# Tracked crop-monitoring rover with solar panels

**Who needs it and why**
Our field research group walks crop rows to log growing conditions and treat single plants. We want a small tracked rover that does both. We build it ourselves for our own trials and alter it between seasons.

**What it does**
- Logs air temperature, humidity, light, soil moisture, and the colour of leaves ahead, 200 to 300 mm above the soil.
- Carries two water-based liquids, kept apart, at least 100 ml of each while driving. It puts either on the ground ahead at 50 ml/min or more.
- Notices obstacles on all four sides.

**Targets**
- 5 rovers a year.
- Fits a 300 mm cube (our transport crate); at most 2.5 kg dry.
- At least 0.25 m/s on level soil; turns round within a 400 mm circle.
- Climbs 15° loaded without spilling; passes over 12 mm stones.
- Drives 1 hour on a charge and recharges within 5 hours. The panels add charge while it stands in the sun.
- Standing still, bears 0.44 kg of liquid.
- Survives a 20 N push from a branch or stone on its highest or lowest sensor, and 27 N, its whole weight, on its nose.

**Must work with**
- The Mega 2560 controller board, 101.6 x 53.3 mm, which runs our programs.
- A 7.4 V two-cell lithium-ion supply, and our 5 V, 2 A adapters with 5.5 x 2.1 mm plugs.

**Environment**
- Dry days outdoors, 0 to 40 °C, with dust, mud and splashes of its own liquids.

**Cost and making**
- At most €500 a rover for materials, bought parts and its share of any tooling.
- We have a university workshop: welding, woodwork, machining, sheet metal, several kinds of printer and an electronics bench. Local firms cast, mould, extrude and print for us, and catalogue suppliers deliver within days.

# The design

Sizes are in mm. The front is -x and the floor is z = 0.

**1. What the field asks of the drive**
- I allow 2.4 kg dry and 0.22 kg of liquid: 2.6 kg, or 25.5 N.
- On 15°, the slope takes 25.5 x sin 15° = 6.6 N. Soft soil takes about 0.15 x 25.5 = 3.8 N. That is 10.4 N, or 5.2 N a track.

**2. Turning inside 400**
- One motor with a brake on each track is cheaper, but it pivots about the stopped track. The far corner then sweeps a circle of about 530.
- So each track has its own motor and the rover turns about its middle. The corners sweep 344, or 363 if the liquid pulls the turning centre 14 back.
- The bought tracks are 46 wide with 8 pitch and 61 links, and stand 216 apart.

**3. Motors and sprockets**
- A 20-tooth sprocket has a pitch radius of 4 / sin 9° = 25.6, so the slope needs 5.2 N x 25.6 = 0.13 N m. The 45:1 gearmotor is rated at 0.2 and stalls at 0.6.
- At 160 rpm and 160 mm a turn it runs at 0.43 m/s unloaded.
- The motors lie back to back under the rear of the plate. A coupling carries each sprocket, so the gearbox bush takes the track's pull 28 out from the motor's face. An outboard bearing would spare the bush, but needs a bracket outside the track. The wear stays open: the bush must be run under the track's pull before release, and if it works loose, that bearing and bracket must be added.
- There are no encoders. This saves money, but the rover cannot correct its own course.

**4. One sheet that holds the running gear**
- The chassis is one 2 mm sheet of 5052 aluminium, bent along three lines. Its skirts carry motors and axles, and its apron carries lamps and charge socket.
- The same sheet in steel would add over 0.5 kg and break the 2.5 kg limit.
- The skirts end 16 above the floor, and the motors just above that.
- Each wheel turns on two 684 bearings, clamped by an M4 screw. The idler's screw stands in a slot with 6 of travel, which tensions the track.

**5. Liquid on a slope**
- A tank in the 40-high bay would be safer against tipping, but on the same footprint it needs 5 of floor, 36 of liquid and 37 of freeboard. It goes on the deck instead, over the motors.
- A divider makes two halves of 58 x 52.5. At the engraved lines each holds 110 ml. The liquid reaches the rim's notches at atan(37 / 29) = 52°.
- The battery lies low and ahead of the middle to balance the tank. I estimate that the filled rover tips backwards at 38°.
- Brim-full it holds 58 x 105 x 73 = 0.44 litres. It may stand like that, but must not drive.

**6. Stopping the tank from draining itself**
- The filled level is 41 above the jets, so a centrifugal pump would let the tank siphon out, or need a valve.
- Two peristaltic pumps pinch their tubes shut when they stop. They give 65 ml/min each. The tube is the wear part and comes out with the head unclipped.
- The jets sit under a fork, 17 ahead of the tracks. The strainer slots are 0.6, finer than the 0.8 jets.

**7. Reading soil without digging**
- A needle probe needs a drive to push it in. The near-infrared sensor reads from 1 to 15 away, so one fixed above the 16 clearance is out of range.
- It therefore rides in a trailing skid with a round sole of radius 30. The lenses stay 7.0 to 8.4 above the soil as the skid swings from 10° down to 20° up.
- It needs calibrating for each soil.

**8. Sensors that must stand clear**
- The colour sensor looks forward from a mast, 242 above the floor. The light sensor looks up from the fork's tip, ahead of the panels and mast. The air sensor sits in the open bay, but the clear deck gives it little shade, so bare it may read high in full sun. An opaque white hood therefore stands over it, 26 long and open at both ends, with 3.5 for air above the sensor. It may still read high, so before release it must be compared in full sun with a shaded thermometer.
- Four ultrasonic modules look out of the bay. The front one lists every echo, so the controller can drop the fork's.

**9. Supply and leads**
- Two 18650 cells give 7.4 V and 2.6 Ah. Tracks and pumps each have a 5 A fuse and a pole of the main switch.
- Seven panels give 6 x 16 + 64 = 160 mA at 5 V at best: 0.8 W, against about 13 W for driving. They only top up.
- The bay is open, so the made boards are varnished. Leads pass the deck through collars raised 4 and filled with silicone. The skid's lead bows freely to its hanger and is fixed at both ends.
- The deck's leads have 80 to spare, so it can be lifted and unplugged.

**10. Processes for five a year**
A €2,000 mould spread over five rovers costs €400 each, most of the budget. Nothing is moulded to order.
- **Laser-cut:** chassis (then bent and anodised), acrylic deck, tank and sonar brackets. Tank walls are annealed at 80 °C before cementing.
- **Turned:** acetal wheels, brass spacers and nozzles, aluminium couplings. These shapes are round throughout, apart from flats and cross holes.
- **Printed in PETG:** mast, fork, cups, skid, air sensor's hood and small mounts, with layers along the mast's post, the prongs and the skid's arm.
- **Printed in PA12 powder:** sprockets, which need no supports under rings and spokes.
- **Sawn, bent or cut:** profile posts, brass outlet pipes, rubber tyres.
- **Etched and soldered:** five FR4 boards.
- **Bought:** tracks, gearmotors, pumps, bearings, modules, panels and battery.

**Assembly**
1. Screw posts and standoffs to the chassis. Fit grommets, lamps, charge socket and sonar feet.
2. Fit motors, couplings, sprockets and wheels. Wrap the tracks and tension them.
3. Pot the soil sensor in its skid, pin the skid in its hanger and screw it under the plate. The pump board later covers these screws.
4. Stick down the air sensor and set its hood over it in silicone. Fit boards, battery and sonars, and wire the bay.
5. Cement the tank, seal in its pipes and test for leaks.
6. Fit nozzles, hoses, light sensor and large panel to the fork, and glue the collars into the deck. Screw cups, fork and mast to the deck from below, then add tank, pumps and small panels.
7. Plug in the deck's leads, lower it and tighten four thumb screws.

**Service:** the thumb screws open the bay, one shoulder screw frees the skid but for its lead, and the strainers pull off.

**Check against the brief**
- **300 mm cube:** met, 264 x 262 x 262.
- **2.5 kg dry:** the parts add up to about 2.2 kg, perhaps 2.4 with leads and cement. To be weighed.
- **0.25 m/s:** met by calculation. At 6.0 V the unloaded speed is 0.35 m/s, and about 0.31 on soil.
- **400 mm circle:** met, 344 to 363.
- **15° loaded:** met by calculation, 0.13 of 0.2 N m; it spills at 52°. Grip is to be tested.
- **12 mm stones:** met, 16 under everything but the skid, which swings up.
- **Liquids:** 110 ml each, met. Flow is 65 ml/min by the pump's rating, to be tested with hose and jet.
- **0.44 kg standing:** met. Water 73 deep puts under 0.1 MPa into the tank walls, and its weight 4.4 x 138 / 4 / 181 = 0.8 MPa into the deck between its posts. Acrylic bears about 5 MPa for long.
- **1 hour:** met by calculation. Two motors at 0.7 A with logic and lamps take 1.74 A, and 2.6 / 1.74 = 1.5 h.
- **5 hours' recharge:** met by calculation. 2.6 Ah / 0.75 A = 3.5 h, about 4 with the taper.
- **Charge from the sun:** about 40 mA into the pack, an estimate to be tested.
- **20 N on the highest sensor:** 20 x 115.5 / 331 = 7 MPa in a solid mast. The foot's two screws share 20 x 127.5 / 8 = 319 N. The print is not solid, so to be tested. Standing free, the rover tips backwards sooner, at about 25.5 x 67 / 242 = 7 N, so the test must include that fall. If it breaks anything, the mast needs a foot that yields below 7 N.
- **20 N on the lowest sensor:** 20 x 65 / 93 = 14 MPa beside the skid's bore. To be tested.
- **27 N on the nose:** 27 x 84 / 257 = 9 MPa in a solid fork arm. To be tested.
- **Measurements and obstacles:** all sensors are aboard. Their readings are to be tested.
- **Controller, supply and adapter:** met. The 101.6 x 53.3 board has its four standoffs, the pack gives 7.4 V, and behind the 5.5 x 2.1 socket the charger delivers 8.4 x 0.75 = 6.3 W from the adapter's 10 W.
- **0 to 40 °C, dust and splashes:** to be tested. The open bay is not for rain.
- **€500:** not costed. All materials, bought parts and outside work must be priced for five rovers before release. No moulds, one-sheet chassis, bought tracks and no encoders serve it.

design.py (build123d, millimetres) builds the pieces and their assembly, and ends with product, the parts list, where each made piece names the folder of its shop programs. Its other words: bodies: what moves as one, the first standing still; joins: how the copies of a body hold; joints: a tree, each at 0 in the pose drawn; stops: copies that meet at the end of a range; couples: gears, screws, belts and cables; rolls: how it runs on the floor; cables: drawn only; order: each copy with the way it comes from, and how far; show: about six seconds of the product at work; along: threaded on before the wire is fixed; planet: wheels on a carrier; in_place: wound, tied or threaded where it sits; carries: the load of its use; yearly: how many are made in a year; spec: the ratings, loads, sizes and flows of such a product; drives: what moves each axis; tools: tool points with their payload. Part 1 of 3:

FILE: design.py
"""Solar crop-monitoring rover on tracks. The fork is the front (-x), the left side is -y, the floor is z = 0."""
import math

from build123d import *


SIDES = (-1, 1)  # left, right
UP = (Align.CENTER, Align.CENTER, Align.MIN)
DOWN = (Align.CENTER, Align.CENTER, Align.MAX)
M3_CLEAR, M4_CLEAR = 3.4, 4.5
PILOT_D, PILOT_DEPTH, BOSS_HEIGHT = 2.3, 10, 12  # for 2.9 thread-forming screws
PRINT_PLAY = 0.3  # round what is set into a print

# Chassis
PLATE_L, PLATE_W, PLATE_CORNER, PLATE_Z = 200, 156, 6, 70
SHEET_T, BEND_R = 2, 2
BEND_OUT = BEND_R + SHEET_T
BEND_Z = PLATE_Z - BEND_OUT  # where the bends run out into the flanges
SKIRT_Y = PLATE_W / 2 + BEND_OUT  # outer face
SKIRT_TOP, SKIRT_END_Z, SKIRT_CORNER = 64, 26, 4
SKIRT_BOTTOM, SKIRT_RAMP = 16, 9
TAB_X, TAB_L = 49, 50  # each skirt hangs on two bent tabs
APRON_W, APRON_BOTTOM, TONGUE_L = 110, 45, 4
APRON_X = -PLATE_L / 2 - TONGUE_L - BEND_OUT  # outer face
LAMP_Y, LAMP_Z, LAMP_D, LAMP_H = 32, 56, 13, 6.5
LAMP_THREAD, LAMP_BARREL = 10, 12  # M10 x 0.75 panel bush
SPARE_HOLE, SPARE_SLOT, SLOT_L, SLOT_W, SLOT_ANGLE = (-64, 69), (-78, 63), 8, 3, 50  # unused fixing points, on both sides
SMALL_HOLES = [((-81, -42), 3), ((-58.5, -66), 2.5)]  # place and diameter of two more on the left
JACK_THREAD, JACK_L = 8, 13  # 5.5 x 2.1 DC socket with an M8 x 1 bush, between the lamps
GROMMETS = [(90, 42), (-88, 42)]  # motor leads; lamp and charging leads
GROMMET_HOLE, GROMMET_BORE, GROMMET_D, GROMMET_LIP, GROMMET_L = 12.7, 9.5, 14.7, 1.6, 8.7  # half-inch snap bushing

# Bay and deck
POST_X, POST_Y, POST_W, POST_H = 91, 69, 15, 40
POST_SLOT, POST_LIP, POST_CHAMBER, POST_CORE, POST_CORNER = 3, 1.2, 5.6, 6.6, 1.5
POST_CORE_HOLE, POST_TAP_DEPTH = 2.5, 10
POSTS = [(i * POST_X, j * POST_Y) for i in SIDES for j in SIDES]
DECK_T = 4
DECK_UNDER = PLATE_Z + POST_H
DECK_Z = DECK_UNDER + DECK_T
COLLAR_D, COLLAR_H, COLLAR_SPIGOT, COLLAR_BORE = 9, 4, 7, 5  # lift each lead's way in above the water on the deck
COLLAR_PLAY = 0.2  # for the glue
MAST_LEADS, TIP_LEAD = (22, 0), (-74, 0)
PANEL_LEADS = [(-33, s * 28) for s in SIDES]

# Track
TRACK_Y, TRACK_W, PITCH, LINKS = 108, 46, 8, 61
KNUCKLE_R, PIN_D, GROUSER_H, GROUSER_W = 2, 1, 3.5, 3  # grouser height from the pin line
LUG_W = 3.3  # the knuckles' free ends, between which the sprocket's teeth fall
HORN_Y, HORN_T, HORN_H = 8, 1.8, 7.5

# Wheels
WHEEL_D, WHEEL_W, DISC_W = 50, 40, 9.5
WAIST_D = 16
WHEEL_Y = TRACK_Y - WHEEL_W / 2  # inner face
WHEEL_Z = GROUSER_H + KNUCKLE_R + WHEEL_D / 2
IDLER_X, ROAD_XS = -87, (-34, 20)
IDLER_TRAVEL, IDLER_SLACK = 6, 1  # slot that sets the track's tension; it ends before the idler meets the road wheel
DISH_DEPTH, IDLER_DISH_D, IDLER_MOUTH_D, ROAD_DISH_D, ROAD_MOUTH_D = 4, 46, 12, 39, 9.6
TYRE_SEAT_D, TYRE_W = 42, 8
TYRE_FLANGE_D, TYRE_STRETCH = 46, 1.2
BEAD_D, BEAD_FROM, BEAD_TO = 43.2, 2, 5  # bites into the tyre, so that it cannot creep off
BEARING_BORE, BEARING_D, BEARING_W, BEARING_RING_D = 4, 9, 4, 5.6  # 684
SEAT_D, WHEEL_BORE = BEARING_D - 0.08, 7.5  # the bearings are pressed in
SEAT_FLOAT = 0.2  # the outer bearing stops on the tube, so that the axle screw does not load the balls
TUBE_D, TUBE_BORE, TUBE_L = 6, 4.2, 24
SPACER_D, SPACER_L, SPACER_NOSE = 10, WHEEL_Y - SKIRT_Y, 1.5
AXLE_SEAT = TUBE_L + 2 * BEARING_W  # from the wheel's inner face to the screw's head
AXLES = [(s, x) for s in SIDES for x in (IDLER_X, *ROAD_XS)]

# Track drives
TEETH, SPROCKET_D, SPROCKET_X, RING_W = 20, 55, 75, 2.8
PITCH_R = PITCH / 2 / math.sin(math.pi / TEETH)
SPROCKET_Y, SPROCKET_Z = TRACK_Y - TRACK_W / 2, GROUSER_H + PITCH_R
RING_BORE, HUB_D, HUB_BORE, SPOKES, SPOKE_W, SPOKE_SINK, HUB_SINK = 39, 19, 10, 10, 2.4, 1.5, 5
DRUM_D, FLARE_D, FLARE_L, DRUM_WALL, INNER_HUB_D, HUB_FLOOR = 30, 46, 12, 2, 14, 3
MOTOR_D, GEARBOX_L, CAN_D, CAN_L, MOTOR_TAG = 25, 21, 24.4, 31, 9
MOTOR_SEAMS, SEAM_W = (2.5, 19, 49), 0.4  # from the face: the gearbox's two plates and the can's end cap
MOTOR_HOLES, BOSS_D, BOSS_H = 17, 7, 2.5  # 25GA-370 face
SHAFT_D, SHAFT_L, SHAFT_FLAT, FLAT_L = 4, 12, 3.5, 8  # 25GA-370 shaft
MOTOR_Y = SKIRT_Y - SHEET_T
COUPLING_D, COUPLING_L, COUPLING_GAP, NOSE_D, NOSE_L = 12, 12, 1.2, 9, 1.5
SPIGOT_D, SPIGOT_AF, SPIGOT_L = 8, 6, 12
RELIEF_D, RELIEF_L, SET_SCREW_Z, SET_SCREW_L, END_TAP_L, END_DRILL_L = 3.4, 10.2, 5.5, 4, 8, 10
COUPLING_Y = SKIRT_Y + COUPLING_GAP
SHAFT_SEAT = MOTOR_Y + SHAFT_L - COUPLING_Y  # the shaft's end stops on a step in the bore, which puts the sprocket in line with the wheels
HUB_SEAT = COUPLING_Y + COUPLING_L - SPROCKET_Y  # on the sprocket's axis
HUB_SCREW_SEAT = HUB_SEAT + SPIGOT_L + 0.5 + HUB_FLOOR

# Tank
TANK_X, TANK_L, TANK_W, TANK_H, TANK_T = 66, 68, 120, 83, 5
FINGER_W, FINGER_Y, FINGER_PLAY = 10, 28.5, 0.2  # two-part acrylic cement fills the play and seals the tank
PEG_X, PEG_W, PEG_L = 17, 8, 3.5  # locate the tank on the deck
TANK_IN_L, TANK_IN_W = TANK_L - 2 * TANK_T, TANK_W - 2 * TANK_T
FILL_ML, MARK_L, MARK_W, MARK_DEPTH = 110, 30, 0.6, 0.3  # the fill line of each half: from there nothing spills or crosses the divider on any slope that the rover stands on
FILL_H = TANK_T + 1000 * FILL_ML / (TANK_IN_L * (TANK_IN_W - TANK_T) / 2)
STRAINER_D, STRAINER_H, STRAINER_WALL = 16, 8, 2
STRAINER_SLOT = 0.6  # finer than the jet
SLEEVE_L, STRAINER_GRIP = 6, 0.1  # the strainer is pushed over a stub of hose on its pipe, and pulls off for cleaning

# Pumps and hoses
PUMP_X, PUMP_Y, PUMP_Z = -4, 46, 157  # z: underside of the flange
FLANGE_D, FLANGE_T, EAR_PITCH, EAR_D = 40, 4, 48.5, 6
HEAD_D, HEAD_TOP, PORT_X, PORT_TOP, PORT_W = 32, 24.5, 21, 18, 23
PUMP_MOTOR_D, PUMP_MOTOR_L, PUMP_TAG = 29, 33, 10
RACE_D, RACE_TOP, ROLLER_D, ROLLER_H, ROLLER_PIN, PUMP_SHAFT_D = 28, 20, 11, 10.6, 3, 2.3
ROLLER_ORBIT = (PUMP_SHAFT_D + ROLLER_D) / 2
CUP_D, CUP_H, CUP_WALL, CUP_FLOOR = 46, 37, 2, 3
CUP_SCREW_R, CUP_BOSS_D = 18.5, 7  # the bosses stand clear of the motor
RIB_H, RIB_W, RIB_STEP, CLAMP_Z, CLAMP_L = 28, 9, 2, 20, 8  # a set screw in one rib presses the motor against the other two
M3_NUT_AF, M3_NUT_H, CLAMP_NUT_R = 5.5, 2.4, 20  # the set screw's nut, and its outer face from the cup's axis
DRAIN_W, DRAIN_H, DRAIN_ANGLE = 10, 4.5, 55
HOSE_D, HOSE_BORE, HOSE_BEND = 4, 2, 7
PORT_Z, DROP_X, DROP_Y = 12, 28.5, 5  # from the pump's origin: the tube's plane, and where its legs turn down
LEG_DROP, STOP_D, STOP_L, STOP_AT = 21, 6, 2, 13.5  # the pump's own tube: its ends below the flange, and the two stops that keep it from creeping
SUCTION_Y, SUCTION_H = PUMP_Y - DROP_Y, TANK_T + STRAINER_H / 2
PIPE_D, PIPE_WALL, PIPE_BEND, PIPE_HOLE = 2.5, 0.4, 6, 2.6  # the tank's outlet, sealed into the front wall with epoxy
PIPE_REACH, PIPE_RISE = 38.5, 21  # from its corner into the strainer, and up into the pump's tube
JOINER_D, JOINER_T = 4.5, 1.5
HOSE_H, HOSE_BYPASS_Y, HOSE_ARM_Y = 2.2, 20, 8
NOZZLE_D, NOZZLE_L, NOZZLE_BORE, JET_D = 5, 6, 1.2, 0.8
BARB_D, BARB_NECK, BARB_L, BARB_CONE = 2.8, 2.3, 5, 2.5

# Fork arm and mast
ARM_W, ARM_T, ARM_EDGE = 25, 12, 1.5
ARM_ROOT = -6
ARM_OUTLINE = [(-98, ARM_W / 2), (-140, 44), (-161, 25), (-154, 19), (-141, 31), (-116, 12), (-140, 12)]  # one half, from the shoulder to the middle prong
ARM_SCREWS = (-14, -62)
PRONG_ROOT, PRONG_ANGLE, NOZZLE_REACH = -101, 36, 38  # the hose's way along a prong
TIP_L, TIP_W, TIP_T, TIP_H = 16, 12, 6, 6  # the light sensor's blue sleeve; the soil probe has one like it
TIP_TANG = (5, 8, 4)
LENS_D, LENS_L, LENS_Y = 3.2, 4, 2.2
MAST_X, MAST_D, MAST_H = 7, 15, 148
FRAME_W, FRAME_T, FRAME_RIM, FRAME_CORNER = 41, 9, 4.5, 4
FRAME_Z = MAST_H - FRAME_W / 2
FOOT_W, FOOT_SCREW_Y = 34, 12
EYE_W, EYE_SEAT, EYE_HOLES = 30, 3, 25.6  # colour sensor: board, its seat behind the mast's axis, its screws
LEDGE_H, LEDGE_REACH, LEDGE_W, LEDGE_TIP, LEDGE_ROOT = 90.5, 17, 11, 2.5, 7  # carry the mast's panels

# Soil skid: it trails between the tracks and rides on the soil by its weight
PIVOT_X, SKID_REACH, SKID_DROP, SKID_LIFT = -60, 65, 10, 20  # its sole lies where the rover turns on the spot; its swing in degrees
SKID_R, SKID_W, SKID_NOSE = 6, 10, 13  # the arm's eye and width, and the nose that stops its drop
PIVOT_Z = SKIRT_BOTTOM + SKID_R  # nothing rigid hangs lower than the skirts
SOLE_R, SHOE_W, SHOE_RAMP, SHOE_FILLET = 30, 20, 35, 4  # the round sole keeps the gap as it swings; its ramps lift it forward and in reverse
TUNNEL_W, TUNNEL_H, LENS_WINDOW = 10, 6, (5, 9)  # crumbs pass between two runners, under the lenses
PROBE_GAP, PROBE_LENS_X, LEAD_POCKET_L = 7, 12, 16  # from the lenses to the soil and to the sleeve's root; room for its tang and lead
HANGER_L, HANGER_W, HANGER_CORNER, SKID_PLAY, LEAD_IN = 20, 19.5, 4, 0.4, 0.5  # narrower than the pivot's shoulder, so that the nut clamps no plastic
HANGER_HEAD_W, HANGER_HEAD_H, HANGER_SCREW_Y, HANGER_PILOT = 30, 14, 8, 12
HANGER_TAB, HANGER_LEAD_Z, HANGER_LEAD_D = (4, 12), 57, 3  # the tab locates it in the plate; the probe's lead is fixed in the hole with silicone
HANGER_TAB_X = (HANGER_TAB[0] - HANGER_L) / 2
PIVOT_D, PIVOT_L, PIVOT_M, PIVOT_PITCH, PIVOT_B = 6, 20, 5, 0.8, 9.5  # ISO 7379 shoulder screw: shoulder and thread
PIVOT_NECK, PIVOT_NECKW, PIVOT_RELIEF = 3.86, 2.4, 2  # its neck and grinding relief
PIVOT_HEAD, PIVOT_K, PIVOT_HEX, PIVOT_SOCKET = 10, 4.5, 3, 2.4  # its head and socket

# Solar panels
PANEL_L, PANEL_W, PANEL_T, BIG_PANEL_W = 30, 25, 2.5, 50
PAD_Y = 9  # solder pads on the back
DECK_PANELS = [(-76, 61, 61), (-47, 67, 31)]  # x and y of the lower edge, bearing of the slope
PANEL_TILT = 42
PROP_FROM, PROP_TO, PROP_W = 2, 14, 10
WEDGE_X, WEDGE_L, WEDGE_H, WEDGE_TILT = -79, 27, 24, 52
MAST_PANEL_Y = 24

# Ultrasonic modules (HC-SR04 outline) and their brackets
CAN_PITCH, SONAR_CAN_D, SONAR_CAN_L, SONAR_L, SONAR_W, SONAR_H, SONAR_BACK = 26, 16, 12, 45, 20, 25, 4.5
BRACKET_W, BRACKET_H, BRACKET_T, BRACKET_TAB, BRACKET_CORNER = 49, 37, 3, 15, 11
BRACKET_FOOT, BRACKET_SCREW = 16, (10.5, 5.5)
SONARS = [(0, -66.5, 180, 0), (94.5, 0, -90, 180), (0, 66.5, 0, 0), (-88.5, 0, 90, 0)]  # x, y, turn, turn of the foot of the left, rear, right and front one

# Boards and supply
PCB_T, MODULE_T, STANDOFF_H, PCB_HOLE = 1.6, 1, 7, 3.2
PCB_Z = PLATE_Z + STANDOFF_H
MEGA_L, MEGA_W, MEGA_CORNER = 101.6, 53.3, (78.3, -69)
MEGA_HOLES = [(14, 2.5), (66, 7.6), (66, 35.6), (96.5, 2.5)]  # Mega 2560 pattern: those that it stands on
MEGA_SPARE_HOLES = [(15.3, 50.7), (90.2, 50.8)]  # too near its headers for an M3 head or standoff
PIN, HEADER_H, PIN_W, PIN_L, PIN_TAIL, PIN_HOLE = 2.54, 8.5, 0.64, 6, 3, 1  # standard pin headers
MEGA_STRIPS = dict(high=(7.4, 20, 10), low=(18, 20, 8), serial=(27, 20, 8), power=(11, 1, 8), analogue=(20, 1, 8), more=(29, 1, 8))  # Mega 2560 pattern in pitches: first pin's x, y; pins
MEGA_BLOCK = (37.5, 11.5, 18)  # its middle; rows of two
SHIELD_STRIPS = ("low", "serial", "analogue")
corner_holes = lambda x, y: [(i * x, j * y) for i in SIDES for j in SIDES]
POWER_BOARD = dict(at=(0, 18, PCB_Z), size=(40, 58), holes=corner_holes(16, 25),
                   plugs=dict(battery=(0, 24), switch=(0, 4), drive=(8, -7), pumps=(-8, -7), controller=(13, -16), charger=(4.5, -24)))
CHARGE_BOARD = dict(at=(0, -35, PCB_Z), size=(40, 42), holes=corner_holes(16, 17),
                    plugs=dict(left=(-15.5, -8.7), large=(-15.5, 0), right=(-15.5, 8.7), mast=(-6, -16.5), jack=(-6, 17), battery=(5.5, 17)))
CHARGER_AT, CHARGER_W, CHARGER_L, CHARGER_ROWS = (8, -1), 18, 24, 8 * PIN  # the module on it stands on two rows of three pins
DRIVE_BOARD = dict(at=(53, 54, PCB_Z), size=(54, 38), holes=corner_holes(23, 15),
                   plugs=dict(supply=(-21, 0), control=(2.5, -14.5), left=(21, -5), right=(21, 5)))
PUMP_BOARD = dict(at=(-65, 0, PCB_Z), size=(26, 104), holes=[(9, -46), (9, 46), (-9, -14), (-9, 14)],
                  plugs=dict(supply=(6.5, 6), control=(8, -6), lamps=(-8, 0), left=(8.5, -33), right=(8.5, 33)))
SHIELD_SOCKETS = [("right sonar", "drive"), ("air", "light"), ("colour", "rear sonar"), ("front sonar", "probe"), ("left sonar", "radio"), ("pumps", "power")]  # row by row
SHIELD = dict(at=(51.6, 2.5, PCB_Z + PCB_T + HEADER_H + PIN), size=(54, 57), holes=[],  # it sits on the controller's headers, under the tank
              plugs={name: (x, 16.5 - 8 * row) for row, names in enumerate(SHIELD_SOCKETS) for name, x in zip(names, (-11, 10.5))})
VH_PITCH, XH_PITCH, PH_PITCH = 3.96, 2.5, 2  # JST plugs
BATTERY_X, BATTERY_D, BATTERY_L = -35, 18.6, 134  # two 18650 cells in line
STRAP_Y, STRAP_W, STRAP_T = 30, 12, 1.2
PAD_W, PAD_T = 12, 2  # double-sided foam tape
BATTERY_PAD_Y, BATTERY_Z = 48, PLATE_Z + 0.7 * PAD_T + BATTERY_D / 2  # the straps squeeze its pads
RADIO_AT = (-51, -63)
AIR_SENSOR_AT, SWITCH_AT = (-62, 66), (66, 69)
AIR_HOOD_L, AIR_HOOD_W, AIR_HOOD_H, AIR_HOOD_WALL = 26, 19, 14, 2
AIR_HOOD_X = AIR_SENSOR_AT[0] - 3  # its rear end stops short of the sensor's lead
SWITCH_BUSH_D, SWITCH_BUSH_H, SWITCH_PIVOT, SWITCH_CASE_H, SWITCH_THROW = 6, 9, 7, 9.7, 25
SWITCH_TAGS = [(x, s * 2.4) for s in SIDES for x in (-4.7, 0)]  # two poles


# ---------------------------------------------------------------- places

def outward(side, x, y, z):
    """A frame on a transverse axis, its z pointing away from the robot's middle."""
    return Plane((x, side * y, z), x_dir=(1, 0, 0), z_dir=(0, side, 0)).location


def slope(x, y, z, bearing, tilt):
    """A frame whose x runs up a slope."""
    return Location((x, y, z), (0, 0, bearing)) * Rot(0, -tilt, 0)


def polar(r, angle, centre=(0, 0)):
    return centre[0] + r * math.cos(math.radians(angle)), centre[1] + r * math.sin(math.radians(angle))


def spot(place, x, y, z=0):
    return tuple((place * Pos(x, y, z)).position)


FLIP = Rot(180, 0, 0)
MEGA_PLACE = Location((*MEGA_CORNER, PCB_Z), (0, 0, 90))
STANDOFFS = [spot(MEGA_PLACE, *hole)[:2] for hole in MEGA_HOLES] + [(b["at"][0] + x, b["at"][1] + y) for b in (POWER_BOARD, CHARGE_BOARD, DRIVE_BOARD, PUMP_BOARD) for x, y in b["holes"]]
STRIP_PLACES = {name: Pos(PIN * (x + (pins - 1) / 2), PIN * y, PCB_T + HEADER_H) for name, (x, y, pins) in MEGA_STRIPS.items()}  # on the controller: the middle of each header's top
BLOCK_PLACE = Location((PIN * MEGA_BLOCK[0], PIN * MEGA_BLOCK[1], PCB_T + HEADER_H), (0, 0, 90))
ON_SHIELD = Pos(*SHIELD["at"]).inverse() * MEGA_PLACE
SONAR_PLACES = [Location((x, y, PLATE_Z), (0, 0, turn)) for x, y, turn, _ in SONARS]
FOOT_PLACES = [place * Rot(0, 0, sonar[3]) for place, sonar in zip(SONAR_PLACES, SONARS)]
MODULE_PLACES = [place * Plane((0, -SONAR_BACK, SONAR_H), x_dir=(-1, 0, 0), z_dir=(0, 1, 0)).location for place in SONAR_PLACES]
BRACKET_SCREWS = [spot(place, s * BRACKET_SCREW[0], BRACKET_SCREW[1])[:2] for place in FOOT_PLACES for s in SIDES]
CUP_PLACES = [Location((PUMP_X, s * PUMP_Y, DECK_Z), (0, 0, s * DRAIN_ANGLE)) for s in SIDES]
PUMP_PLACES = [Pos(PUMP_X, s * PUMP_Y, PUMP_Z) for s in SIDES]
CLAMP_PLACES = [place * Location((0, 0, CLAMP_Z), (0, -90, 0)) for place in CUP_PLACES]  # z points out of the cup, opposite the drain
COLLARS = [MAST_LEADS, TIP_LEAD, *PANEL_LEADS, *[(PUMP_X, s * PUMP_Y) for s in SIDES]]
ROLLER_SPOTS = [polar(ROLLER_ORBIT, angle) for angle in (0, 120, 240)]
DECK_SCREWS = [spot(place, 0, s * CUP_SCREW_R)[:2] for place in CUP_PLACES for s in SIDES] + [(MAST_X, s * FOOT_SCREW_Y) for s in SIDES] + [(x, 0) for x in ARM_SCREWS]
PROP_PLACES = [Location((x, s * y, DECK_Z), (0, 0, -s * bearing)) for s in SIDES for x, y, bearing in DECK_PANELS]
PANEL_PLACES = [place * Rot(0, -PANEL_TILT, 0) * Pos(PANEL_L / 2, 0, 0) for place in PROP_PLACES] + [Location((MAST_X, s * MAST_PANEL_Y, DECK_Z + LEDGE_H), (0, 0, 90)) for s in SIDES]
BIG_PANEL_PLACE = slope(WEDGE_X, 0, DECK_Z + ARM_T, 0, WEDGE_TILT) * Pos(BIG_PANEL_W / 2, 0, 0)
EYE_PLACE = Plane((MAST_X + EYE_SEAT, 0, DECK_Z + FRAME_Z), x_dir=(0, -1, 0), z_dir=(-1, 0, 0)).location
LAMP_PLACES = [Plane((APRON_X, s * LAMP_Y, LAMP_Z), x_dir=(0, 1, 0), z_dir=(-1, 0, 0)).location for s in SIDES]
JACK_PLACE = Plane((APRON_X, 0, LAMP_Z), x_dir=(0, 1, 0), z_dir=(-1, 0, 0)).location
TIP_PLACE = Pos(ARM_OUTLINE[-1][0], 0, DECK_Z + TIP_H)
SKID_PLACE = Pos(PIVOT_X, 0, PIVOT_Z)
PROBE_SEAT = Location((SKID_REACH - PROBE_LENS_X, 0, PROBE_GAP + LENS_L - PIVOT_Z), (0, 0, 180))  # on the skid, under the sleeve's root
PROBE_PLACE = SKID_PLACE * PROBE_SEAT * Pos(0, 0, TIP_T / 2)
HANGER_SCREWS = [(PIVOT_X, s * HANGER_SCREW_Y) for s in SIDES]


def on_prong(side, reach):
    return polar(reach, 180 - side * PRONG_ANGLE, (PRONG_ROOT, side * HOSE_ARM_Y))


def nozzle_place(side, z):
    """z runs from the barb's root to the closed end, x down through the jet."""
    return Plane((*on_prong(side, NOZZLE_REACH), z), x_dir=(0, 0, -1), z_dir=(*polar(1, 180 - side * PRONG_ANGLE), 0)).location


def delivery_way(side):
    """The hose's corners in plan, from the foot of its drop to the nozzle."""
    drop = PUMP_X + DROP_X
    return [(drop, side * (PUMP_Y + DROP_Y)), (drop, side * HOSE_BYPASS_Y), (ARM_SCREWS[0], side * HOSE_BYPASS_Y),
            (ARM_SCREWS[0] - 16, side * HOSE_ARM_Y), (PRONG_ROOT, side * HOSE_ARM_Y), on_prong(side, NOZZLE_REACH)]


def race_exit(side):
    """Where a leg of the tube leaves the pump's race, from the pump's axis."""
    r = (RACE_D - HOSE_D) / 2
    x, y = polar(r, math.degrees(math.atan2(DROP_Y, DROP_X) + math.acos(r / math.hypot(DROP_X, DROP_Y))))
    return x, side * y


def port_plane(side, reach=0):
    """Across a leg of the pump's tube, so far from the race; x points down."""
    start = Vector(*race_exit(side), PORT_Z)
    return Plane(start, x_dir=(0, 0, -1), z_dir=Vector(DROP_X, side * DROP_Y, PORT_Z) - start).offset(reach)


# ---------------------------------------------------------------- chassis and bay

def plate_sketch():
    with BuildSketch() as plate:
        RectangleRounded(PLATE_L, PLATE_W, PLATE_CORNER)
        with Locations((-PLATE_L / 2, 0)):
            Rectangle(2 * TONGUE_L, APRON_W)
        with Locations(*POSTS, *STANDOFFS, *BRACKET_SCREWS, *HANGER_SCREWS):
            Circle(M3_CLEAR / 2, mode=Mode.SUBTRACT)
        with Locations((PIVOT_X + HANGER_TAB_X, 0)):
            Rectangle(*[side + PRINT_PLAY for side in HANGER_TAB], mode=Mode.SUBTRACT)
        for s in SIDES:
            with Locations((SPARE_HOLE[0], s * SPARE_HOLE[1])):
                Circle(M4_CLEAR / 2, mode=Mode.SUBTRACT)
            with Locations((SPARE_SLOT[0], s * SPARE_SLOT[1])):
                SlotCenterToCenter(SLOT_L, SLOT_W, rotation=s * SLOT_ANGLE, mode=Mode.SUBTRACT)
        for at, diameter in SMALL_HOLES:
            with Locations(at):
                Circle(diameter / 2, mode=Mode.SUBTRACT)
        with Locations(*GROMMETS):
            Circle(GROMMET_HOLE / 2, mode=Mode.SUBTRACT)
        with Locations((BATTERY_X, 0)), GridLocations(BATTERY_D + STRAP_T, 2 * STRAP_Y, 2, 2):
            SlotCenterToCenter(STRAP_W, SLOT_W, rotation=90, mode=Mode.SUBTRACT)
    return plate.sketch


def skirt_sketch():
    """x along the robot, y above the floor."""
    end = PLATE_L / 2
    with BuildSketch() as skirt:
        Polygon((-end, SKIRT_TOP), (-end, SKIRT_END_Z), (SKIRT_RAMP - end, SKIRT_BOTTOM), (end - SKIRT_RAMP, SKIRT_BOTTOM), (end, SKIRT_END_Z), (end, SKIRT_TOP), align=None)
        fillet(skirt.vertices(), SKIRT_CORNER)
        with Locations((-TAB_X, SKIRT_TOP), (TAB_X, SKIRT_TOP)):
            Rectangle(TAB_L, 2 * (BEND_Z - SKIRT_TOP))
        with Locations((IDLER_X + IDLER_SLACK - IDLER_TRAVEL / 2, WHEEL_Z)):
            SlotCenterToCenter(IDLER_TRAVEL, M4_CLEAR, mode=Mode.SUBTRACT)
        with Locations(*[(x, WHEEL_Z) for x in ROAD_XS]):
            Circle(M4_CLEAR / 2, mode=Mode.SUBTRACT)
        with Locations((SPROCKET_X, SPROCKET_Z)):
            Circle(BOSS_D / 2 + 0.15, mode=Mode.SUBTRACT)
            with GridLocations(MOTOR_HOLES, 0, 2, 1):
                Circle(M3_CLEAR / 2, mode=Mode.SUBTRACT)
    return skirt.sketch


def apron_sketch():
    """x across the robot, y above the floor."""
    with BuildSketch() as apron:
        with Locations((0, (BEND_Z + APRON_BOTTOM) / 2)):
            Rectangle(APRON_W, BEND_Z - APRON_BOTTOM)
        fillet(apron.vertices().group_by(Axis.Y)[0], SKIRT_CORNER)
        with Locations((-LAMP_Y, LAMP_Z), (LAMP_Y, LAMP_Z)):
            Circle(LAMP_THREAD / 2 + 0.1, mode=Mode.SUBTRACT)
        with Locations((0, LAMP_Z)):
            Circle(JACK_THREAD / 2 + 0.1, mode=Mode.SUBTRACT)
    return apron.sketch


def make_chassis():
    """Origin: the middle of the plate's top face."""
    bends = [((x, s * PLATE_W / 2), (0, s, 0), TAB_L) for s in SIDES for x in (-TAB_X, TAB_X)] + [((APRON_X + BEND_OUT, 0), (-1, 0, 0), APRON_W)]
    plate, skirt, apron = plate_sketch(), skirt_sketch(), apron_sketch()
    with BuildPart() as chassis:
        extrude(plate, amount=SHEET_T, dir=(0, 0, -1))
        for at, out, length in bends:
            with BuildSketch(Plane((*at, -BEND_OUT), x_dir=out, z_dir=Vector(out).cross(Vector(0, 0, 1)))):
                Circle(BEND_OUT)
                Circle(BEND_R, mode=Mode.SUBTRACT)
                Rectangle(BEND_OUT, BEND_OUT, align=Align.MIN, mode=Mode.INTERSECT)
            extrude(amount=length / 2, both=True)
        for s in SIDES:
            extrude(Plane((0, s * SKIRT_Y, -PLATE_Z), x_dir=(1, 0, 0), z_dir=(0, -1, 0)) * skirt, amount=SHEET_T, dir=(0, -s, 0))
        extrude(Plane((APRON_X, 0, -PLATE_Z), x_dir=(0, 1, 0), z_dir=(1, 0, 0)) * apron, amount=SHEET_T, dir=(1, 0, 0))
    return chassis.part


def post_sketch():
    """1515 profile with a T-slot in each face."""
    face, lip, core = POST_W / 2, POST_W / 2 - POST_LIP, POST_CORE / 2
    half = [(face + 1, POST_SLOT / 2), (lip, POST_SLOT / 2), (lip, POST_CHAMBER / 2), (core + 1, POST_CHAMBER / 2), (core, POST_CHAMBER / 2 - 1)]
    with BuildSketch() as section:
        RectangleRounded(POST_W, POST_W, POST_CORNER)
        with PolarLocations(0, 4):
            Polygon(*half, *[(x, -y) for x, y in reversed(half)], align=None, mode=Mode.SUBTRACT)
    return section.sketch


def make_corner_post():
    section = post_sketch()
    with BuildPart() as post:
        extrude(section, amount=POST_H)
        Cylinder(POST_CORE_HOLE / 2, POST_H, align=UP, mode=Mode.SUBTRACT)
        with Locations((0, 0, 0), (0, 0, POST_H - POST_TAP_DEPTH)):
            Cylinder(1.5, POST_TAP_DEPTH, align=UP, mode=Mode.SUBTRACT)  # M3
    return post.part


def make_deck():
    with BuildPart() as deck:
        with BuildSketch():
            RectangleRounded(PLATE_L, PLATE_W, PLATE_CORNER)
            with Locations(*POSTS):
                Circle(M3_CLEAR / 2 + 0.3, mode=Mode.SUBTRACT)  # room for the acrylic to grow in the sun
            with Locations(*DECK_SCREWS):
                Circle(M3_CLEAR / 2, mode=Mode.SUBTRACT)
            with Locations(*COLLARS):
                Circle((COLLAR_SPIGOT + COLLAR_PLAY) / 2, mode=Mode.SUBTRACT)
            with Locations(SWITCH_AT):
                Circle(SWITCH_BUSH_D / 2 + 0.1, mode=Mode.SUBTRACT)
            with Locations((TANK_X, 0)), GridLocations(2 * PEG_X, TANK_W - TANK_T, 2, 2):
                Rectangle(PEG_W + FINGER_PLAY, TANK_T + FINGER_PLAY, mode=Mode.SUBTRACT)
        extrude(amount=DECK_T)
    return deck.part


def make_lead_collar():
    """Glued into the deck, and filled with silicone round its leads."""
    with BuildPart() as collar:
        Cylinder(COLLAR_SPIGOT / 2, DECK_T, align=DOWN)
        chamfer(collar.edges().group_by(Axis.Z)[0], 0.3)
        Cylinder(COLLAR_D / 2, COLLAR_H, align=UP)
        with Locations((0, 0, COLLAR_H)):
            CounterSinkHole(COLLAR_BORE / 2, COLLAR_BORE / 2 + 0.6, counter_sink_angle=90)
    return collar.part


def make_sonar_upright():
    with BuildPart() as upright:
        with BuildSketch() as outline:
            with Locations((0, (BRACKET_H + BRACKET_T) / 2)):
                Rectangle(BRACKET_W, BRACKET_H - BRACKET_T)
            fillet(outline.vertices().group_by(Axis.Y)[-1], BRACKET_CORNER)
            Rectangle(BRACKET_TAB, BRACKET_T, align=(Align.CENTER, Align.MIN))
            with Locations((0, SONAR_H)), GridLocations(CAN_PITCH, 0, 2, 1):
                Circle(SONAR_CAN_D / 2 + 0.2, mode=Mode.SUBTRACT)
        extrude(amount=BRACKET_T)
    return upright.part


def make_sonar_foot():
    with BuildPart() as foot:
        with BuildSketch():
            with Locations((0, BRACKET_FOOT / 2 - BRACKET_SCREW[1])):
                RectangleRounded(BRACKET_W, BRACKET_FOOT, 1)
            Rectangle(BRACKET_TAB + FINGER_PLAY, BRACKET_T + FINGER_PLAY, mode=Mode.SUBTRACT)
            with Locations(*[(s * BRACKET_SCREW[0], BRACKET_SCREW[1]) for s in SIDES]):
                Circle(M3_CLEAR / 2, mode=Mode.SUBTRACT)
        extrude(amount=BRACKET_T)
    return foot.part


def make_foam_pad():
    with BuildPart() as pad:
        with BuildSketch():
            RectangleRounded(PAD_W, PAD_W, 1)
        extrude(amount=PAD_T)
    return pad.part


def make_air_hood():
    """Shades the air sensor from above and from both sides; the air passes through its open ends."""
    with BuildPart() as hood:
        Box(AIR_HOOD_L, AIR_HOOD_W, AIR_HOOD_H, align=UP)
        Box(AIR_HOOD_L, AIR_HOOD_W - 2 * AIR_HOOD_WALL, AIR_HOOD_H - AIR_HOOD_WALL, align=UP, mode=Mode.SUBTRACT)
    return hood.part


def bare_board(board):
    with BuildPart() as pcb:
        with BuildSketch():
            Rectangle(*board["size"])
            with Locations(*board["holes"]):
                Circle(PCB_HOLE / 2, mode=Mode.SUBTRACT)
        extrude(amount=PCB_T)
    return pcb.part


def make_power_board():
    return bare_board(POWER_BOARD)


def make_charge_board():
    plate = bare_board(CHARGE_BOARD)
    with BuildPart() as pcb:
        add(plate)
        with Locations(CHARGER_AT), GridLocations(PIN, CHARGER_ROWS, 3, 2):
            Hole(PIN_HOLE / 2)
    return pcb.part


def make_drive_board():
    return bare_board(DRIVE_BOARD)


def make_pump_board():
    return bare_board(PUMP_BOARD)


def make_sensor_shield():
    """A keyed socket with 5 V and ground for every lead of the controller."""
    with BuildPart() as pcb:
        Box(*SHIELD["size"], PCB_T, align=UP)
        for place, pins, rows in [(STRIP_PLACES[name], MEGA_STRIPS[name][2], 1) for name in SHIELD_STRIPS] + [(BLOCK_PLACE, MEGA_BLOCK[2], 2)]:
            with Locations(ON_SHIELD * place), GridLocations(PIN, PIN, pins, rows):
                Hole(PIN_HOLE / 2)
    return pcb.part


# ---------------------------------------------------------------- running gear

def wheel_bore(dish_d, mouth_d):
    """(r, z) from the dish's rim down to the inner face, with a seat and a shoulder for each bearing."""
    seat, bore, hub = SEAT_D / 2, WHEEL_BORE / 2, WHEEL_W - DISH_DEPTH
    return [(dish_d / 2, WHEEL_W), (mouth_d / 2, hub), (mouth_d / 2, AXLE_SEAT + 0.8), (seat + 0.3, AXLE_SEAT + 0.3), (seat, AXLE_SEAT), (seat, AXLE_SEAT - BEARING_W - SEAT_FLOAT),
            (bore, AXLE_SEAT - BEARING_W - SEAT_FLOAT), (bore, BEARING_W), (seat, BEARING_W), (seat, 0.4), (seat + 0.4, 0)]


def twin_disc(rim, dish_d, mouth_d):
    """Two discs of one rim profile, given from a face to the waist."""
    with BuildPart() as wheel:
        with BuildSketch(Plane.XZ):
            Polygon(*rim, *[(r, WHEEL_W - z) for r, z in reversed(rim)], *wheel_bore(dish_d, mouth_d), align=None)
        revolve(axis=Axis.Z)
    return wheel.part


def make_idler():
    r = WHEEL_D / 2
    return twin_disc([(r - 0.5, 0), (r, 0.5), (r, DISC_W), (WAIST_D / 2, DISC_W)], IDLER_DISH_D, IDLER_MOUTH_D)


def make_road_wheel():
    seat, bead, flange = TYRE_SEAT_D / 2, BEAD_D / 2, TYRE_FLANGE_D / 2
    return twin_disc([(seat - 0.5, 0), (seat, 0.5), (seat, BEAD_FROM), (bead, BEAD_FROM), (bead, BEAD_TO), (seat, BEAD_TO), (seat, TYRE_W),
                      (flange, TYRE_W), (flange, DISC_W), (WAIST_D / 2, DISC_W)], ROAD_DISH_D, ROAD_MOUTH_D)


def make_tyre():
    with BuildPart() as tyre:
        with BuildSketch():
            Circle(WHEEL_D / 2)
            Circle((TYRE_SEAT_D - TYRE_STRETCH) / 2, mode=Mode.SUBTRACT)
        extrude(amount=TYRE_W)
    return tyre.part


def make_axle_spacer():
    """Its nose bears on the bearing's inner ring only."""
    with BuildPart() as spacer:
        Cylinder(SPACER_D / 2, SPACER_L - SPACER_NOSE, align=UP)
        chamfer(spacer.edges().filter_by(GeomType.CIRCLE), 0.3)
        Cylinder(TUBE_D / 2, SPACER_L, align=UP)
        Hole(TUBE_BORE / 2)
    return spacer.part


def make_distance_tube():
    with BuildPart() as tube:
        Cylinder(TUBE_D / 2, TUBE_L, align=UP)
        chamfer(tube.edges().filter_by(GeomType.CIRCLE), 0.3)
        Hole(TUBE_BORE / 2)
    return tube.part


def make_coupling():
    end, point = COUPLING_L + SPIGOT_L, 0.3  # a drill's point is 0.3 of its diameter
    with BuildPart() as coupling:
        with BuildSketch(Plane.XZ):
            Polygon((0, RELIEF_L + point * RELIEF_D), (RELIEF_D / 2, RELIEF_L), (RELIEF_D / 2, SHAFT_SEAT), (SHAFT_D / 2, SHAFT_SEAT), (SHAFT_D / 2, 0.3), (SHAFT_D / 2 + 0.3, 0),
                    (NOSE_D / 2, 0), (NOSE_D / 2, NOSE_L), (COUPLING_D / 2, NOSE_L), (COUPLING_D / 2, COUPLING_L),
                    (SPIGOT_D / 2, COUPLING_L), (SPIGOT_D / 2, end - 0.5), (SPIGOT_D / 2 - 0.5, end),
                    (1.5, end), (1.5, end - END_TAP_L), (1.25, end - END_TAP_L), (1.25, end - END_DRILL_L), (0, end - END_DRILL_L - point * 2.5), align=None)
        revolve(axis=Axis.Z)
        with Locations((0, 0, COUPLING_L)), GridLocations(0, SPIGOT_AF + SPIGOT_D, 1, 2):
            Box(SPIGOT_D, SPIGOT_D, SPIGOT_L, align=UP, mode=Mode.SUBTRACT)  # driving flats
        with Locations(Location((0, 0, SET_SCREW_Z), (0, 90, 0))):
            Cylinder(1.5, COUPLING_D, align=UP, mode=Mode.SUBTRACT)  # M3 for the set screw
    return coupling.part


def make_sprocket():
    drum, flare, ring, face = DRUM_D / 2, FLARE_D / 2, RING_BORE / 2, TRACK_W
    gap = KNUCKLE_R + 0.15
    with BuildPart() as sprocket:
        with BuildSketch(Plane.XZ):  # hourglass, hollow on the motor's side
            with BuildLine():
                RadiusArc((flare, RING_W), (drum, FLARE_L), FLARE_L)
                Line((drum, FLARE_L), (drum, face - FLARE_L))
                RadiusArc((drum, face - FLARE_L), (flare, face - RING_W), FLARE_L)
                Polyline((flare, face - RING_W), (ring, face - RING_W), (ring, face - SPOKE_SINK), (HUB_D / 2, face - HUB_SINK), (0, face - HUB_SINK), (0, HUB_SEAT), (INNER_HUB_D / 2, HUB_SEAT),
                         (INNER_HUB_D / 2, HUB_SEAT + SPIGOT_L), (drum - DRUM_WALL, HUB_SEAT + SPIGOT_L), (drum - DRUM_WALL, FLARE_L))
                RadiusArc((drum - DRUM_WALL, FLARE_L), (ring, 1), -FLARE_L - DRUM_WALL)
                Polyline((ring, 1), (flare, 1), (flare, RING_W))
            make_face()
        revolve(axis=Axis.Z)
        with BuildSketch(Plane.XY, Plane.XY.offset(face - RING_W)):  # toothed rings
            Circle(SPROCKET_D / 2)
            Circle(ring, mode=Mode.SUBTRACT)
            with PolarLocations(PITCH_R, TEETH, start_angle=90):
                Circle(gap, mode=Mode.SUBTRACT)
                Polygon(polar(gap, -120), (3, -4.2), (3, 4.2), polar(gap, 120), align=None, mode=Mode.SUBTRACT)
        extrude(amount=RING_W)
        with BuildSketch(Plane.XY.offset(face)):  # windows between the spokes
            Circle(ring)
            Circle(HUB_D / 2, mode=Mode.SUBTRACT)
            with PolarLocations(ring / 2, SPOKES):
                Rectangle(ring + 2, SPOKE_W, mode=Mode.SUBTRACT)
        extrude(amount=HUB_SCREW_SEAT - face, mode=Mode.SUBTRACT)
        with Locations((0, 0, face)):
            CounterBoreHole(M3_CLEAR / 2, HUB_BORE / 2, face - HUB_SCREW_SEAT)
        with BuildSketch(Plane.XY.offset(HUB_SEAT)):  # double-D bore
            Circle((SPIGOT_D + PRINT_PLAY) / 2)
            Rectangle(2 * SPIGOT_D, SPIGOT_AF + PRINT_PLAY, mode=Mode.INTERSECT)
        extrude(amount=HUB_SCREW_SEAT - HUB_FLOOR - HUB_SEAT, mode=Mode.SUBTRACT)
    return sprocket.part


def track_pins():
    """The pins in side view, from under the sprocket, over the road wheels and round the idler."""
    r = WHEEL_D / 2 + KNUCKLE_R
    sprocket, road, idler = (SPROCKET_X, SPROCKET_Z), (ROAD_XS[-1], WHEEL_Z), (IDLER_X, WHEEL_Z)
    leave = math.degrees(math.atan2(road[1] - sprocket[1], road[0] - sprocket[0]) - math.acos((PITCH_R - r) / math.dist(road, sprocket)))
    arc = lambda centre, radius, a, b: Edge.make_three_point_arc(*[polar(radius, t, centre) for t in (a, (a + b) / 2, b)])
    arcs = [arc(sprocket, PITCH_R, -90, leave), arc(road, r, leave, 90), arc(idler, r, 90, 270)]
    loop = [edge for a, b in zip(arcs, arcs[1:] + arcs[:1]) for edge in (a, Edge.make_line(a @ 1, b @ 0))]
    step, pins, run = sum(edge.length for edge in loop) / LINKS, [], 0
    for edge in loop:
        while len(pins) < LINKS and len(pins) * step < run + edge.length:
            pins.append(edge @ ((len(pins) * step - run) / edge.length))
        run += edge.length
    return pins


def track_link():
    """x from pin to pin, y toward the wheels, z across."""
    edge = TRACK_W / 2
    with BuildPart() as link:
        with Locations((PITCH / 2, -0.25, 0)):
            Box(PITCH - 2 * KNUCKLE_R - 0.4, 2.5, TRACK_W - 2 * LUG_W)
        for x, spans in ((0, [(16, edge), (4.5, 10), (-10, -4.5), (-edge, -16)]), (PITCH, [(10.2, 15.8), (-4.3, 4.3), (-15.8, -10.2)])):
            for low, high in spans:
                with Locations((x, 0, low)):
                    Cylinder(KNUCKLE_R, high - low, align=UP)
                low, high = max(low, LUG_W - edge), min(high, edge - LUG_W)
                with Locations(((x + PITCH / 2) / 2, -0.25, low)):
                    Box(PITCH / 2, 2.5, high - low, align=UP)
        with BuildSketch():
            Polygon((GROUSER_W / 2, -1), (-GROUSER_W / 2, -1), (-0.5, -GROUSER_H), (0.5, -GROUSER_H), align=None)
        extrude(amount=edge, both=True)
        with Locations((0, 0, -13), (0, 0, 13)):  # room for the next link's knuckles
            Cylinder(KNUCKLE_R + 0.15, 6, mode=Mode.SUBTRACT)
        Cylinder(KNUCKLE_R + 0.15, 9, mode=Mode.SUBTRACT)
        with Locations(*[Location((PITCH / 2 - 0.5, -2, s * z), (0, s * 20, 0)) for s in SIDES for z in (7.3, 18)]):
            Box(4, 1.4, 1)  # tread ribs
        with BuildSketch(Plane.XY.offset(HORN_Y), Plane.XY.offset(-HORN_Y - HORN_T)):
            Polygon((2.3, 1), (PITCH - 2.3, 1), (PITCH / 2 + 0.6, HORN_H), (PITCH / 2 - 0.6, HORN_H), align=None)
        extrude(amount=HORN_T)
        with Locations((0, 0, 0), (PITCH, 0, 0)):
            Cylinder(PIN_D / 2 + 0.05, TRACK_W, mode=Mode.SUBTRACT)
    return link.part


def make_track():
    pins, link = track_pins(), track_link()
    with BuildPart() as track:
        with Locations(*[Location(a, (0, 0, math.degrees(math.atan2(b.Y - a.Y, b.X - a.X)))) for a, b in zip(pins, pins[1:] + pins[:1])]):
            add(link)
        with Locations(*pins):
            Cylinder(PIN_D / 2, TRACK_W - 0.6)
    return track.part


def make_gearmotor():
    with BuildPart() as motor:
        Cylinder(MOTOR_D / 2, GEARBOX_L, align=DOWN)
        with Locations((0, 0, -GEARBOX_L)):
            Cylinder(CAN_D / 2, CAN_L, align=DOWN)
        fillet(motor.edges().group_by(Axis.Z)[0], 1)
        with BuildSketch(Plane.XZ):
            with Locations(*[((MOTOR_D if depth < GEARBOX_L else CAN_D) / 2, -depth) for depth in MOTOR_SEAMS]):
                Rectangle(2 * SEAM_W, SEAM_W)
        revolve(axis=Axis.Z, mode=Mode.SUBTRACT)
        Cylinder(BOSS_D / 2, BOSS_H, align=UP)
        with Locations((0, 0, -GEARBOX_L - CAN_L)):
            Cylinder(3.2, 2, align=DOWN)  # rear bearing
            with GridLocations(2 * MOTOR_TAG, 0, 2, 1):
                Box(0.5, 2.5, 4, align=DOWN)  # solder tags
        with GridLocations(MOTOR_HOLES, 0, 2, 1):
            Cylinder(1.5, 4, align=DOWN, mode=Mode.SUBTRACT)
        Cylinder(SHAFT_D / 2 + 0.03, 12, mode=Mode.SUBTRACT)
    return motor.part


def make_gearmotor_shaft():
    with BuildPart() as shaft:
        with Locations((0, 0, SHAFT_L)):
            Cylinder(SHAFT_D / 2 - 0.01, SHAFT_L + 5.9, align=DOWN)
        chamfer(shaft.edges().group_by(Axis.Z)[-1], 0.2)
        with Locations((SHAFT_FLAT, 0, SHAFT_L)):
            Box(SHAFT_D, SHAFT_D, FLAT_L, align=DOWN, mode=Mode.SUBTRACT)
    return shaft.part


def make_bearing_inner_ring():
    with BuildPart() as ring:
        Cylinder(BEARING_RING_D / 2, BEARING_W, align=UP)
        Hole(BEARING_BORE / 2)
    return ring.part


def make_bearing_outer_ring():
    with BuildPart() as ring:
        Cylinder(BEARING_D / 2, BEARING_W, align=UP)
        with Locations((0, 0, 0), (0, 0, BEARING_W)):
            Cylinder(WHEEL_BORE / 2, 0.6, mode=Mode.SUBTRACT)  # the shields lie below the faces
        Hole(BEARING_RING_D / 2 + 0.05)
    return ring.part

# ---------------------------------------------------------------- tank, pumps and hoses

def end_wall_sketch():
    notch = FINGER_W + FINGER_PLAY
    with BuildSketch() as wall:
        Rectangle(TANK_W, TANK_H)
        with GridLocations(2 * FINGER_Y, TANK_H, 2, 2):
            Rectangle(notch, 2 * TANK_T, mode=Mode.SUBTRACT)
        with GridLocations(TANK_W, 0, 2, 1):
            Rectangle(2 * TANK_T, notch, mode=Mode.SUBTRACT)
        Rectangle(TANK_T + FINGER_PLAY, notch, mode=Mode.SUBTRACT)
    return wall.sketch


def make_tank_rear():
    outline = end_wall_sketch()
    with BuildPart() as wall:
        extrude(outline, amount=TANK_T)
    return wall.part


def fill_marks():
    """The middle of each half's fill line, on the front wall."""
    return [(s * FINGER_Y, FILL_H - TANK_H / 2) for s in SIDES]


def make_tank_front():
    """Its top face looks out of the tank."""
    outline = end_wall_sketch()
    with BuildPart() as wall:
        extrude(outline, amount=TANK_T)
        with Locations(*[(s * SUCTION_Y, SUCTION_H - TANK_H / 2) for s in SIDES]):
            Hole(PIPE_HOLE / 2)
        with Locations(*[(x, y, TANK_T) for x, y in fill_marks()]):
            Box(MARK_L, MARK_W, MARK_DEPTH, align=DOWN, mode=Mode.SUBTRACT)
    return wall.part


def make_tank_side():
    with BuildPart() as wall:
        with BuildSketch():
            Rectangle(TANK_IN_L, TANK_H)
            Rectangle(TANK_L, FINGER_W)
            with GridLocations(0, TANK_H, 1, 2):
                Rectangle(FINGER_W + FINGER_PLAY, 2 * TANK_T, mode=Mode.SUBTRACT)
            with Locations((-PEG_X, -TANK_H / 2), (PEG_X, -TANK_H / 2)):
                Rectangle(PEG_W, 2 * PEG_L)
        extrude(amount=TANK_T)
    return wall.part


def make_tank_divider():
    with BuildPart() as wall:
        with BuildSketch():
            Rectangle(TANK_IN_L, TANK_H - 2 * TANK_T)
            Rectangle(TANK_L, FINGER_W)
            Rectangle(FINGER_W, TANK_H)
        extrude(amount=TANK_T)
    return wall.part


def make_tank_floor():
    with BuildPart() as floor:
        with BuildSketch():
            Rectangle(TANK_IN_L, TANK_IN_W)
            Rectangle(FINGER_W, TANK_W)
            with GridLocations(0, 2 * FINGER_Y, 1, 2):
                Rectangle(TANK_L, FINGER_W)
            Rectangle(FINGER_W + FINGER_PLAY, TANK_T + FINGER_PLAY, mode=Mode.SUBTRACT)
        extrude(amount=TANK_T)
    return floor.part


def make_strainer():
    room = STRAINER_D / 2 - 2 * STRAINER_WALL
    with BuildPart() as strainer:
        Cylinder(STRAINER_D / 2, STRAINER_H, align=UP)
        fillet(strainer.edges().group_by(Axis.Z)[-1], 2.5)
        Cylinder(room, STRAINER_H - STRAINER_WALL, align=UP, mode=Mode.SUBTRACT)
        with PolarLocations(STRAINER_D / 2, 5, start_angle=-120, angular_range=300):
            Box(STRAINER_D - room, 2, STRAINER_SLOT, align=UP, mode=Mode.SUBTRACT)  # inlets along the tank's floor
        with Locations(Location((0, 0, STRAINER_H / 2), (0, -90, 0))):
            Cylinder((HOSE_D - STRAINER_GRIP) / 2, STRAINER_D, align=UP, mode=Mode.SUBTRACT)
    return strainer.part


def make_strainer_sleeve():
    with BuildPart() as sleeve:
        Cylinder(HOSE_D / 2, SLEEVE_L, align=DOWN)
        Hole(HOSE_BORE / 2)
    return sleeve.part


def make_outlet_pipe():
    """Origin: the corner of its two legs."""
    with BuildPart() as pipe:
        with BuildLine() as way:
            FilletPolyline((PIPE_REACH, 0, 0), (0, 0, 0), (0, 0, PIPE_RISE), radius=PIPE_BEND)
        with BuildSketch(Plane.YZ.offset(PIPE_REACH)):
            Circle(PIPE_D / 2)
            Circle(PIPE_D / 2 - PIPE_WALL, mode=Mode.SUBTRACT)
        sweep(path=way.wire())
    return pipe.part


def make_pump_cup():
    seat, can, wall = PUMP_Z - PUMP_MOTOR_L - DECK_Z, PUMP_MOTOR_D / 2, (CUP_D - CUP_WALL) / 2
    nut_drop = M3_NUT_AF / math.sqrt(3)
    with BuildPart() as cup:
        Cylinder(CUP_D / 2, CUP_H, align=UP)
        chamfer(cup.edges().filter_by(GeomType.CIRCLE), 0.4)
        with Locations((0, 0, CUP_FLOOR)):
            Cylinder(CUP_D / 2 - CUP_WALL, CUP_H, align=UP, mode=Mode.SUBTRACT)
        for angle, face in ((60, can), (180, can + 2 * PRINT_PLAY), (300, can)):  # ribs with a step under the motor and a lead-in
            with BuildSketch(Plane.XZ.rotated((0, 0, angle))):
                Polygon((can - RIB_STEP, 0), (wall, 0), (wall, RIB_H), (face + 1, RIB_H), (face, RIB_H - 1), (face, seat), (can - RIB_STEP, seat), align=None)
            extrude(amount=RIB_W / 2, both=True)
        with Locations((-CLAMP_NUT_R, 0, CLAMP_Z - nut_drop)):  # the nut drops in from above
            Box(M3_NUT_H + PRINT_PLAY, M3_NUT_AF + PRINT_PLAY, RIB_H, align=(Align.MIN, Align.CENTER, Align.MIN), mode=Mode.SUBTRACT)
        with Locations(Location((0, 0, CLAMP_Z), (0, -90, 0))):
            Cylinder(M3_CLEAR / 2, CUP_D, align=UP, mode=Mode.SUBTRACT)
        with GridLocations(0, 2 * CUP_SCREW_R, 1, 2):
            Cylinder(CUP_BOSS_D / 2, BOSS_HEIGHT, align=UP)
            Cylinder(PILOT_D / 2, PILOT_DEPTH, align=UP, mode=Mode.SUBTRACT)
        Cylinder((COLLAR_D + PRINT_PLAY) / 2, CUP_FLOOR, align=UP, mode=Mode.SUBTRACT)  # the lead collar centres it
        with Locations((CUP_D / 2, 0, 0)):
            Box(4 * CUP_WALL, DRAIN_W, DRAIN_H, align=UP, mode=Mode.SUBTRACT)  # drain
    return cup.part


def make_pump_motor():
    with BuildPart() as motor:
        Cylinder(PUMP_MOTOR_D / 2, PUMP_MOTOR_L, align=DOWN)
        chamfer(motor.edges().group_by(Axis.Z)[0], 0.5)
        with Locations((0, 0, -PUMP_MOTOR_L)):
            Cylinder(4, 2, align=DOWN)  # rear bearing
            with GridLocations(2 * PUMP_TAG, 0, 2, 1):
                Box(0.5, 2.5, 4, align=DOWN)  # solder tags
        Cylinder(5, 2.5, align=UP)
        Cylinder(PUMP_SHAFT_D / 2 + 0.03, 12, mode=Mode.SUBTRACT)
    return motor.part


def make_pump_shaft():
    with BuildPart() as shaft:
        with Locations((0, 0, -5.9)):
            Cylinder(PUMP_SHAFT_D / 2, 5.9 + PORT_Z + ROLLER_H / 2, align=UP)
    return shaft.part


def make_pump_flange():
    lean = math.degrees(math.acos((FLANGE_D - EAR_D) / EAR_PITCH))
    with BuildPart() as flange:
        with BuildSketch():
            Circle(FLANGE_D / 2)
            with GridLocations(EAR_PITCH, 0, 2, 1):
                Circle(EAR_D / 2)
            ear, hub = polar(EAR_D / 2, lean, (EAR_PITCH / 2, 0)), polar(FLANGE_D / 2, lean)
            half = [ear, hub, (-hub[0], hub[1]), (-ear[0], ear[1])]
            Polygon(*half, *[(-x, -y) for x, y in half], align=None)
            with GridLocations(EAR_PITCH, 0, 2, 1):
                Circle(PCB_HOLE / 2, mode=Mode.SUBTRACT)
            Circle(5, mode=Mode.SUBTRACT)
        extrude(amount=FLANGE_T)
    return flange.part


def make_pump_head():
    r = HEAD_D / 2
    with BuildPart() as head:
        with BuildSketch(Plane.XZ):
            Polygon((0, FLANGE_T), (r + 1.5, FLANGE_T), (r + 1.5, FLANGE_T + 2), (r, FLANGE_T + 2), (r, HEAD_TOP - 4.5), (r - 3, HEAD_TOP - 1), (3, HEAD_TOP), (0, HEAD_TOP), align=None)
        revolve(axis=Axis.Z)
        with BuildSketch(Plane.XY.offset(FLANGE_T)) as ports:
            Polygon((3, 0.5 - r), (PORT_X, -PORT_W / 2), (PORT_X, PORT_W / 2), (3, r - 0.5), align=None)
            fillet(ports.vertices().group_by(Axis.X)[-1], 2)
        extrude(amount=PORT_TOP - FLANGE_T)
        with Locations((0, 0, FLANGE_T)):
            with PolarLocations(r + 1, 4, start_angle=45):
                Cylinder(2.5, 4, align=UP)  # locating pegs
            with GridLocations(0, 2 * r + 3, 1, 2):
                Box(10, 4, 4, align=UP)  # latches, which hook over the flange
            Box(5, FLANGE_D + 3, 2, align=UP)
            with GridLocations(0, FLANGE_D + 1.5, 1, 2):
                Box(5, 1.5, FLANGE_T, align=DOWN)
        with GridLocations(0, FLANGE_D + 0.9, 1, 2):
            Box(5, 2.1, 1, align=DOWN)  # their barbs
        with Locations((0, 0, HEAD_TOP - 1)), PolarLocations(r - 1, 3, start_angle=-90, angular_range=270):
            Box(3, 7, 4, align=DOWN)  # finger grips
        with Locations((0, 0, FLANGE_T)):
            Cylinder(RACE_D / 2, RACE_TOP - FLANGE_T, align=UP, mode=Mode.SUBTRACT)
        with Locations((0, 0, RACE_TOP)):
            Cylinder(ROLLER_PIN / 2 + 0.1, 2.5, align=UP, mode=Mode.SUBTRACT)  # bearing of the rotor
        with BuildSketch(Plane.XY.offset(HEAD_TOP)):
            Circle(2.6)
            Circle(1.4, mode=Mode.SUBTRACT)
        extrude(amount=-0.6, mode=Mode.SUBTRACT)
        for s in SIDES:  # slots for the tube and pockets for its stops, open to the flange, so that the tube comes out with the head unclipped
            for start, length, width in ((0, DROP_X, HOSE_D), (STOP_AT, STOP_L, STOP_D)):
                with BuildSketch(port_plane(s, start)):
                    Circle(width / 2)
                    Rectangle(PORT_Z - FLANGE_T, width, align=(Align.MIN, Align.CENTER))
                extrude(amount=length, mode=Mode.SUBTRACT)
    return head.part


def make_pump_rotor():
    """The cage that carries the three rollers."""
    low, high = PORT_Z - ROLLER_H / 2 - 0.1, PORT_Z + ROLLER_H / 2 + 0.1
    with BuildPart() as rotor:
        with Locations((0, 0, FLANGE_T + 0.1)):
            Cylinder(ROLLER_ORBIT + 4, low - FLANGE_T - 0.1, align=UP)
            Cylinder(PUMP_SHAFT_D / 2 + 0.1, low, align=UP, mode=Mode.SUBTRACT)
        with Locations(*[(x, y, low) for x, y in ROLLER_SPOTS]):
            Cylinder(ROLLER_PIN / 2, high - low, align=UP)
        with Locations((0, 0, high)):
            Cylinder(ROLLER_ORBIT + 4, RACE_TOP - high - 0.1, align=UP)
            Cylinder(ROLLER_PIN / 2, RACE_TOP - high + 2, align=UP)
    return rotor.part


def make_pump_roller():
    with BuildPart() as roller:
        Cylinder(ROLLER_D / 2, ROLLER_H)
        chamfer(roller.edges().filter_by(GeomType.CIRCLE), 0.5)
        Hole(ROLLER_PIN / 2 + 0.05)
    return roller.part


def make_pump_tube():
    """The pump's wear part: it pulls off the outlet pipe and the joiner."""
    legs = [[(*race_exit(s), PORT_Z), (DROP_X, s * DROP_Y, PORT_Z), (DROP_X, s * DROP_Y, -LEG_DROP)] for s in SIDES]
    with BuildPart() as tube:
        with BuildLine() as way:
            FilletPolyline(*legs[0][::-1], radius=HOSE_BEND)
            ThreePointArc(legs[0][0], ((HOSE_D - RACE_D) / 2, 0, PORT_Z), legs[1][0])
            FilletPolyline(*legs[1], radius=HOSE_BEND)
        with BuildSketch(Plane(legs[0][-1])):
            Circle(HOSE_D / 2)
            Circle(HOSE_BORE / 2, mode=Mode.SUBTRACT)
        sweep(path=way.wire())
        with BuildSketch(*[port_plane(s, STOP_AT) for s in SIDES]):
            Circle(STOP_D / 2)
            Circle((HOSE_D + HOSE_BORE) / 4, mode=Mode.SUBTRACT)
        extrude(amount=STOP_L)
    return tube.part
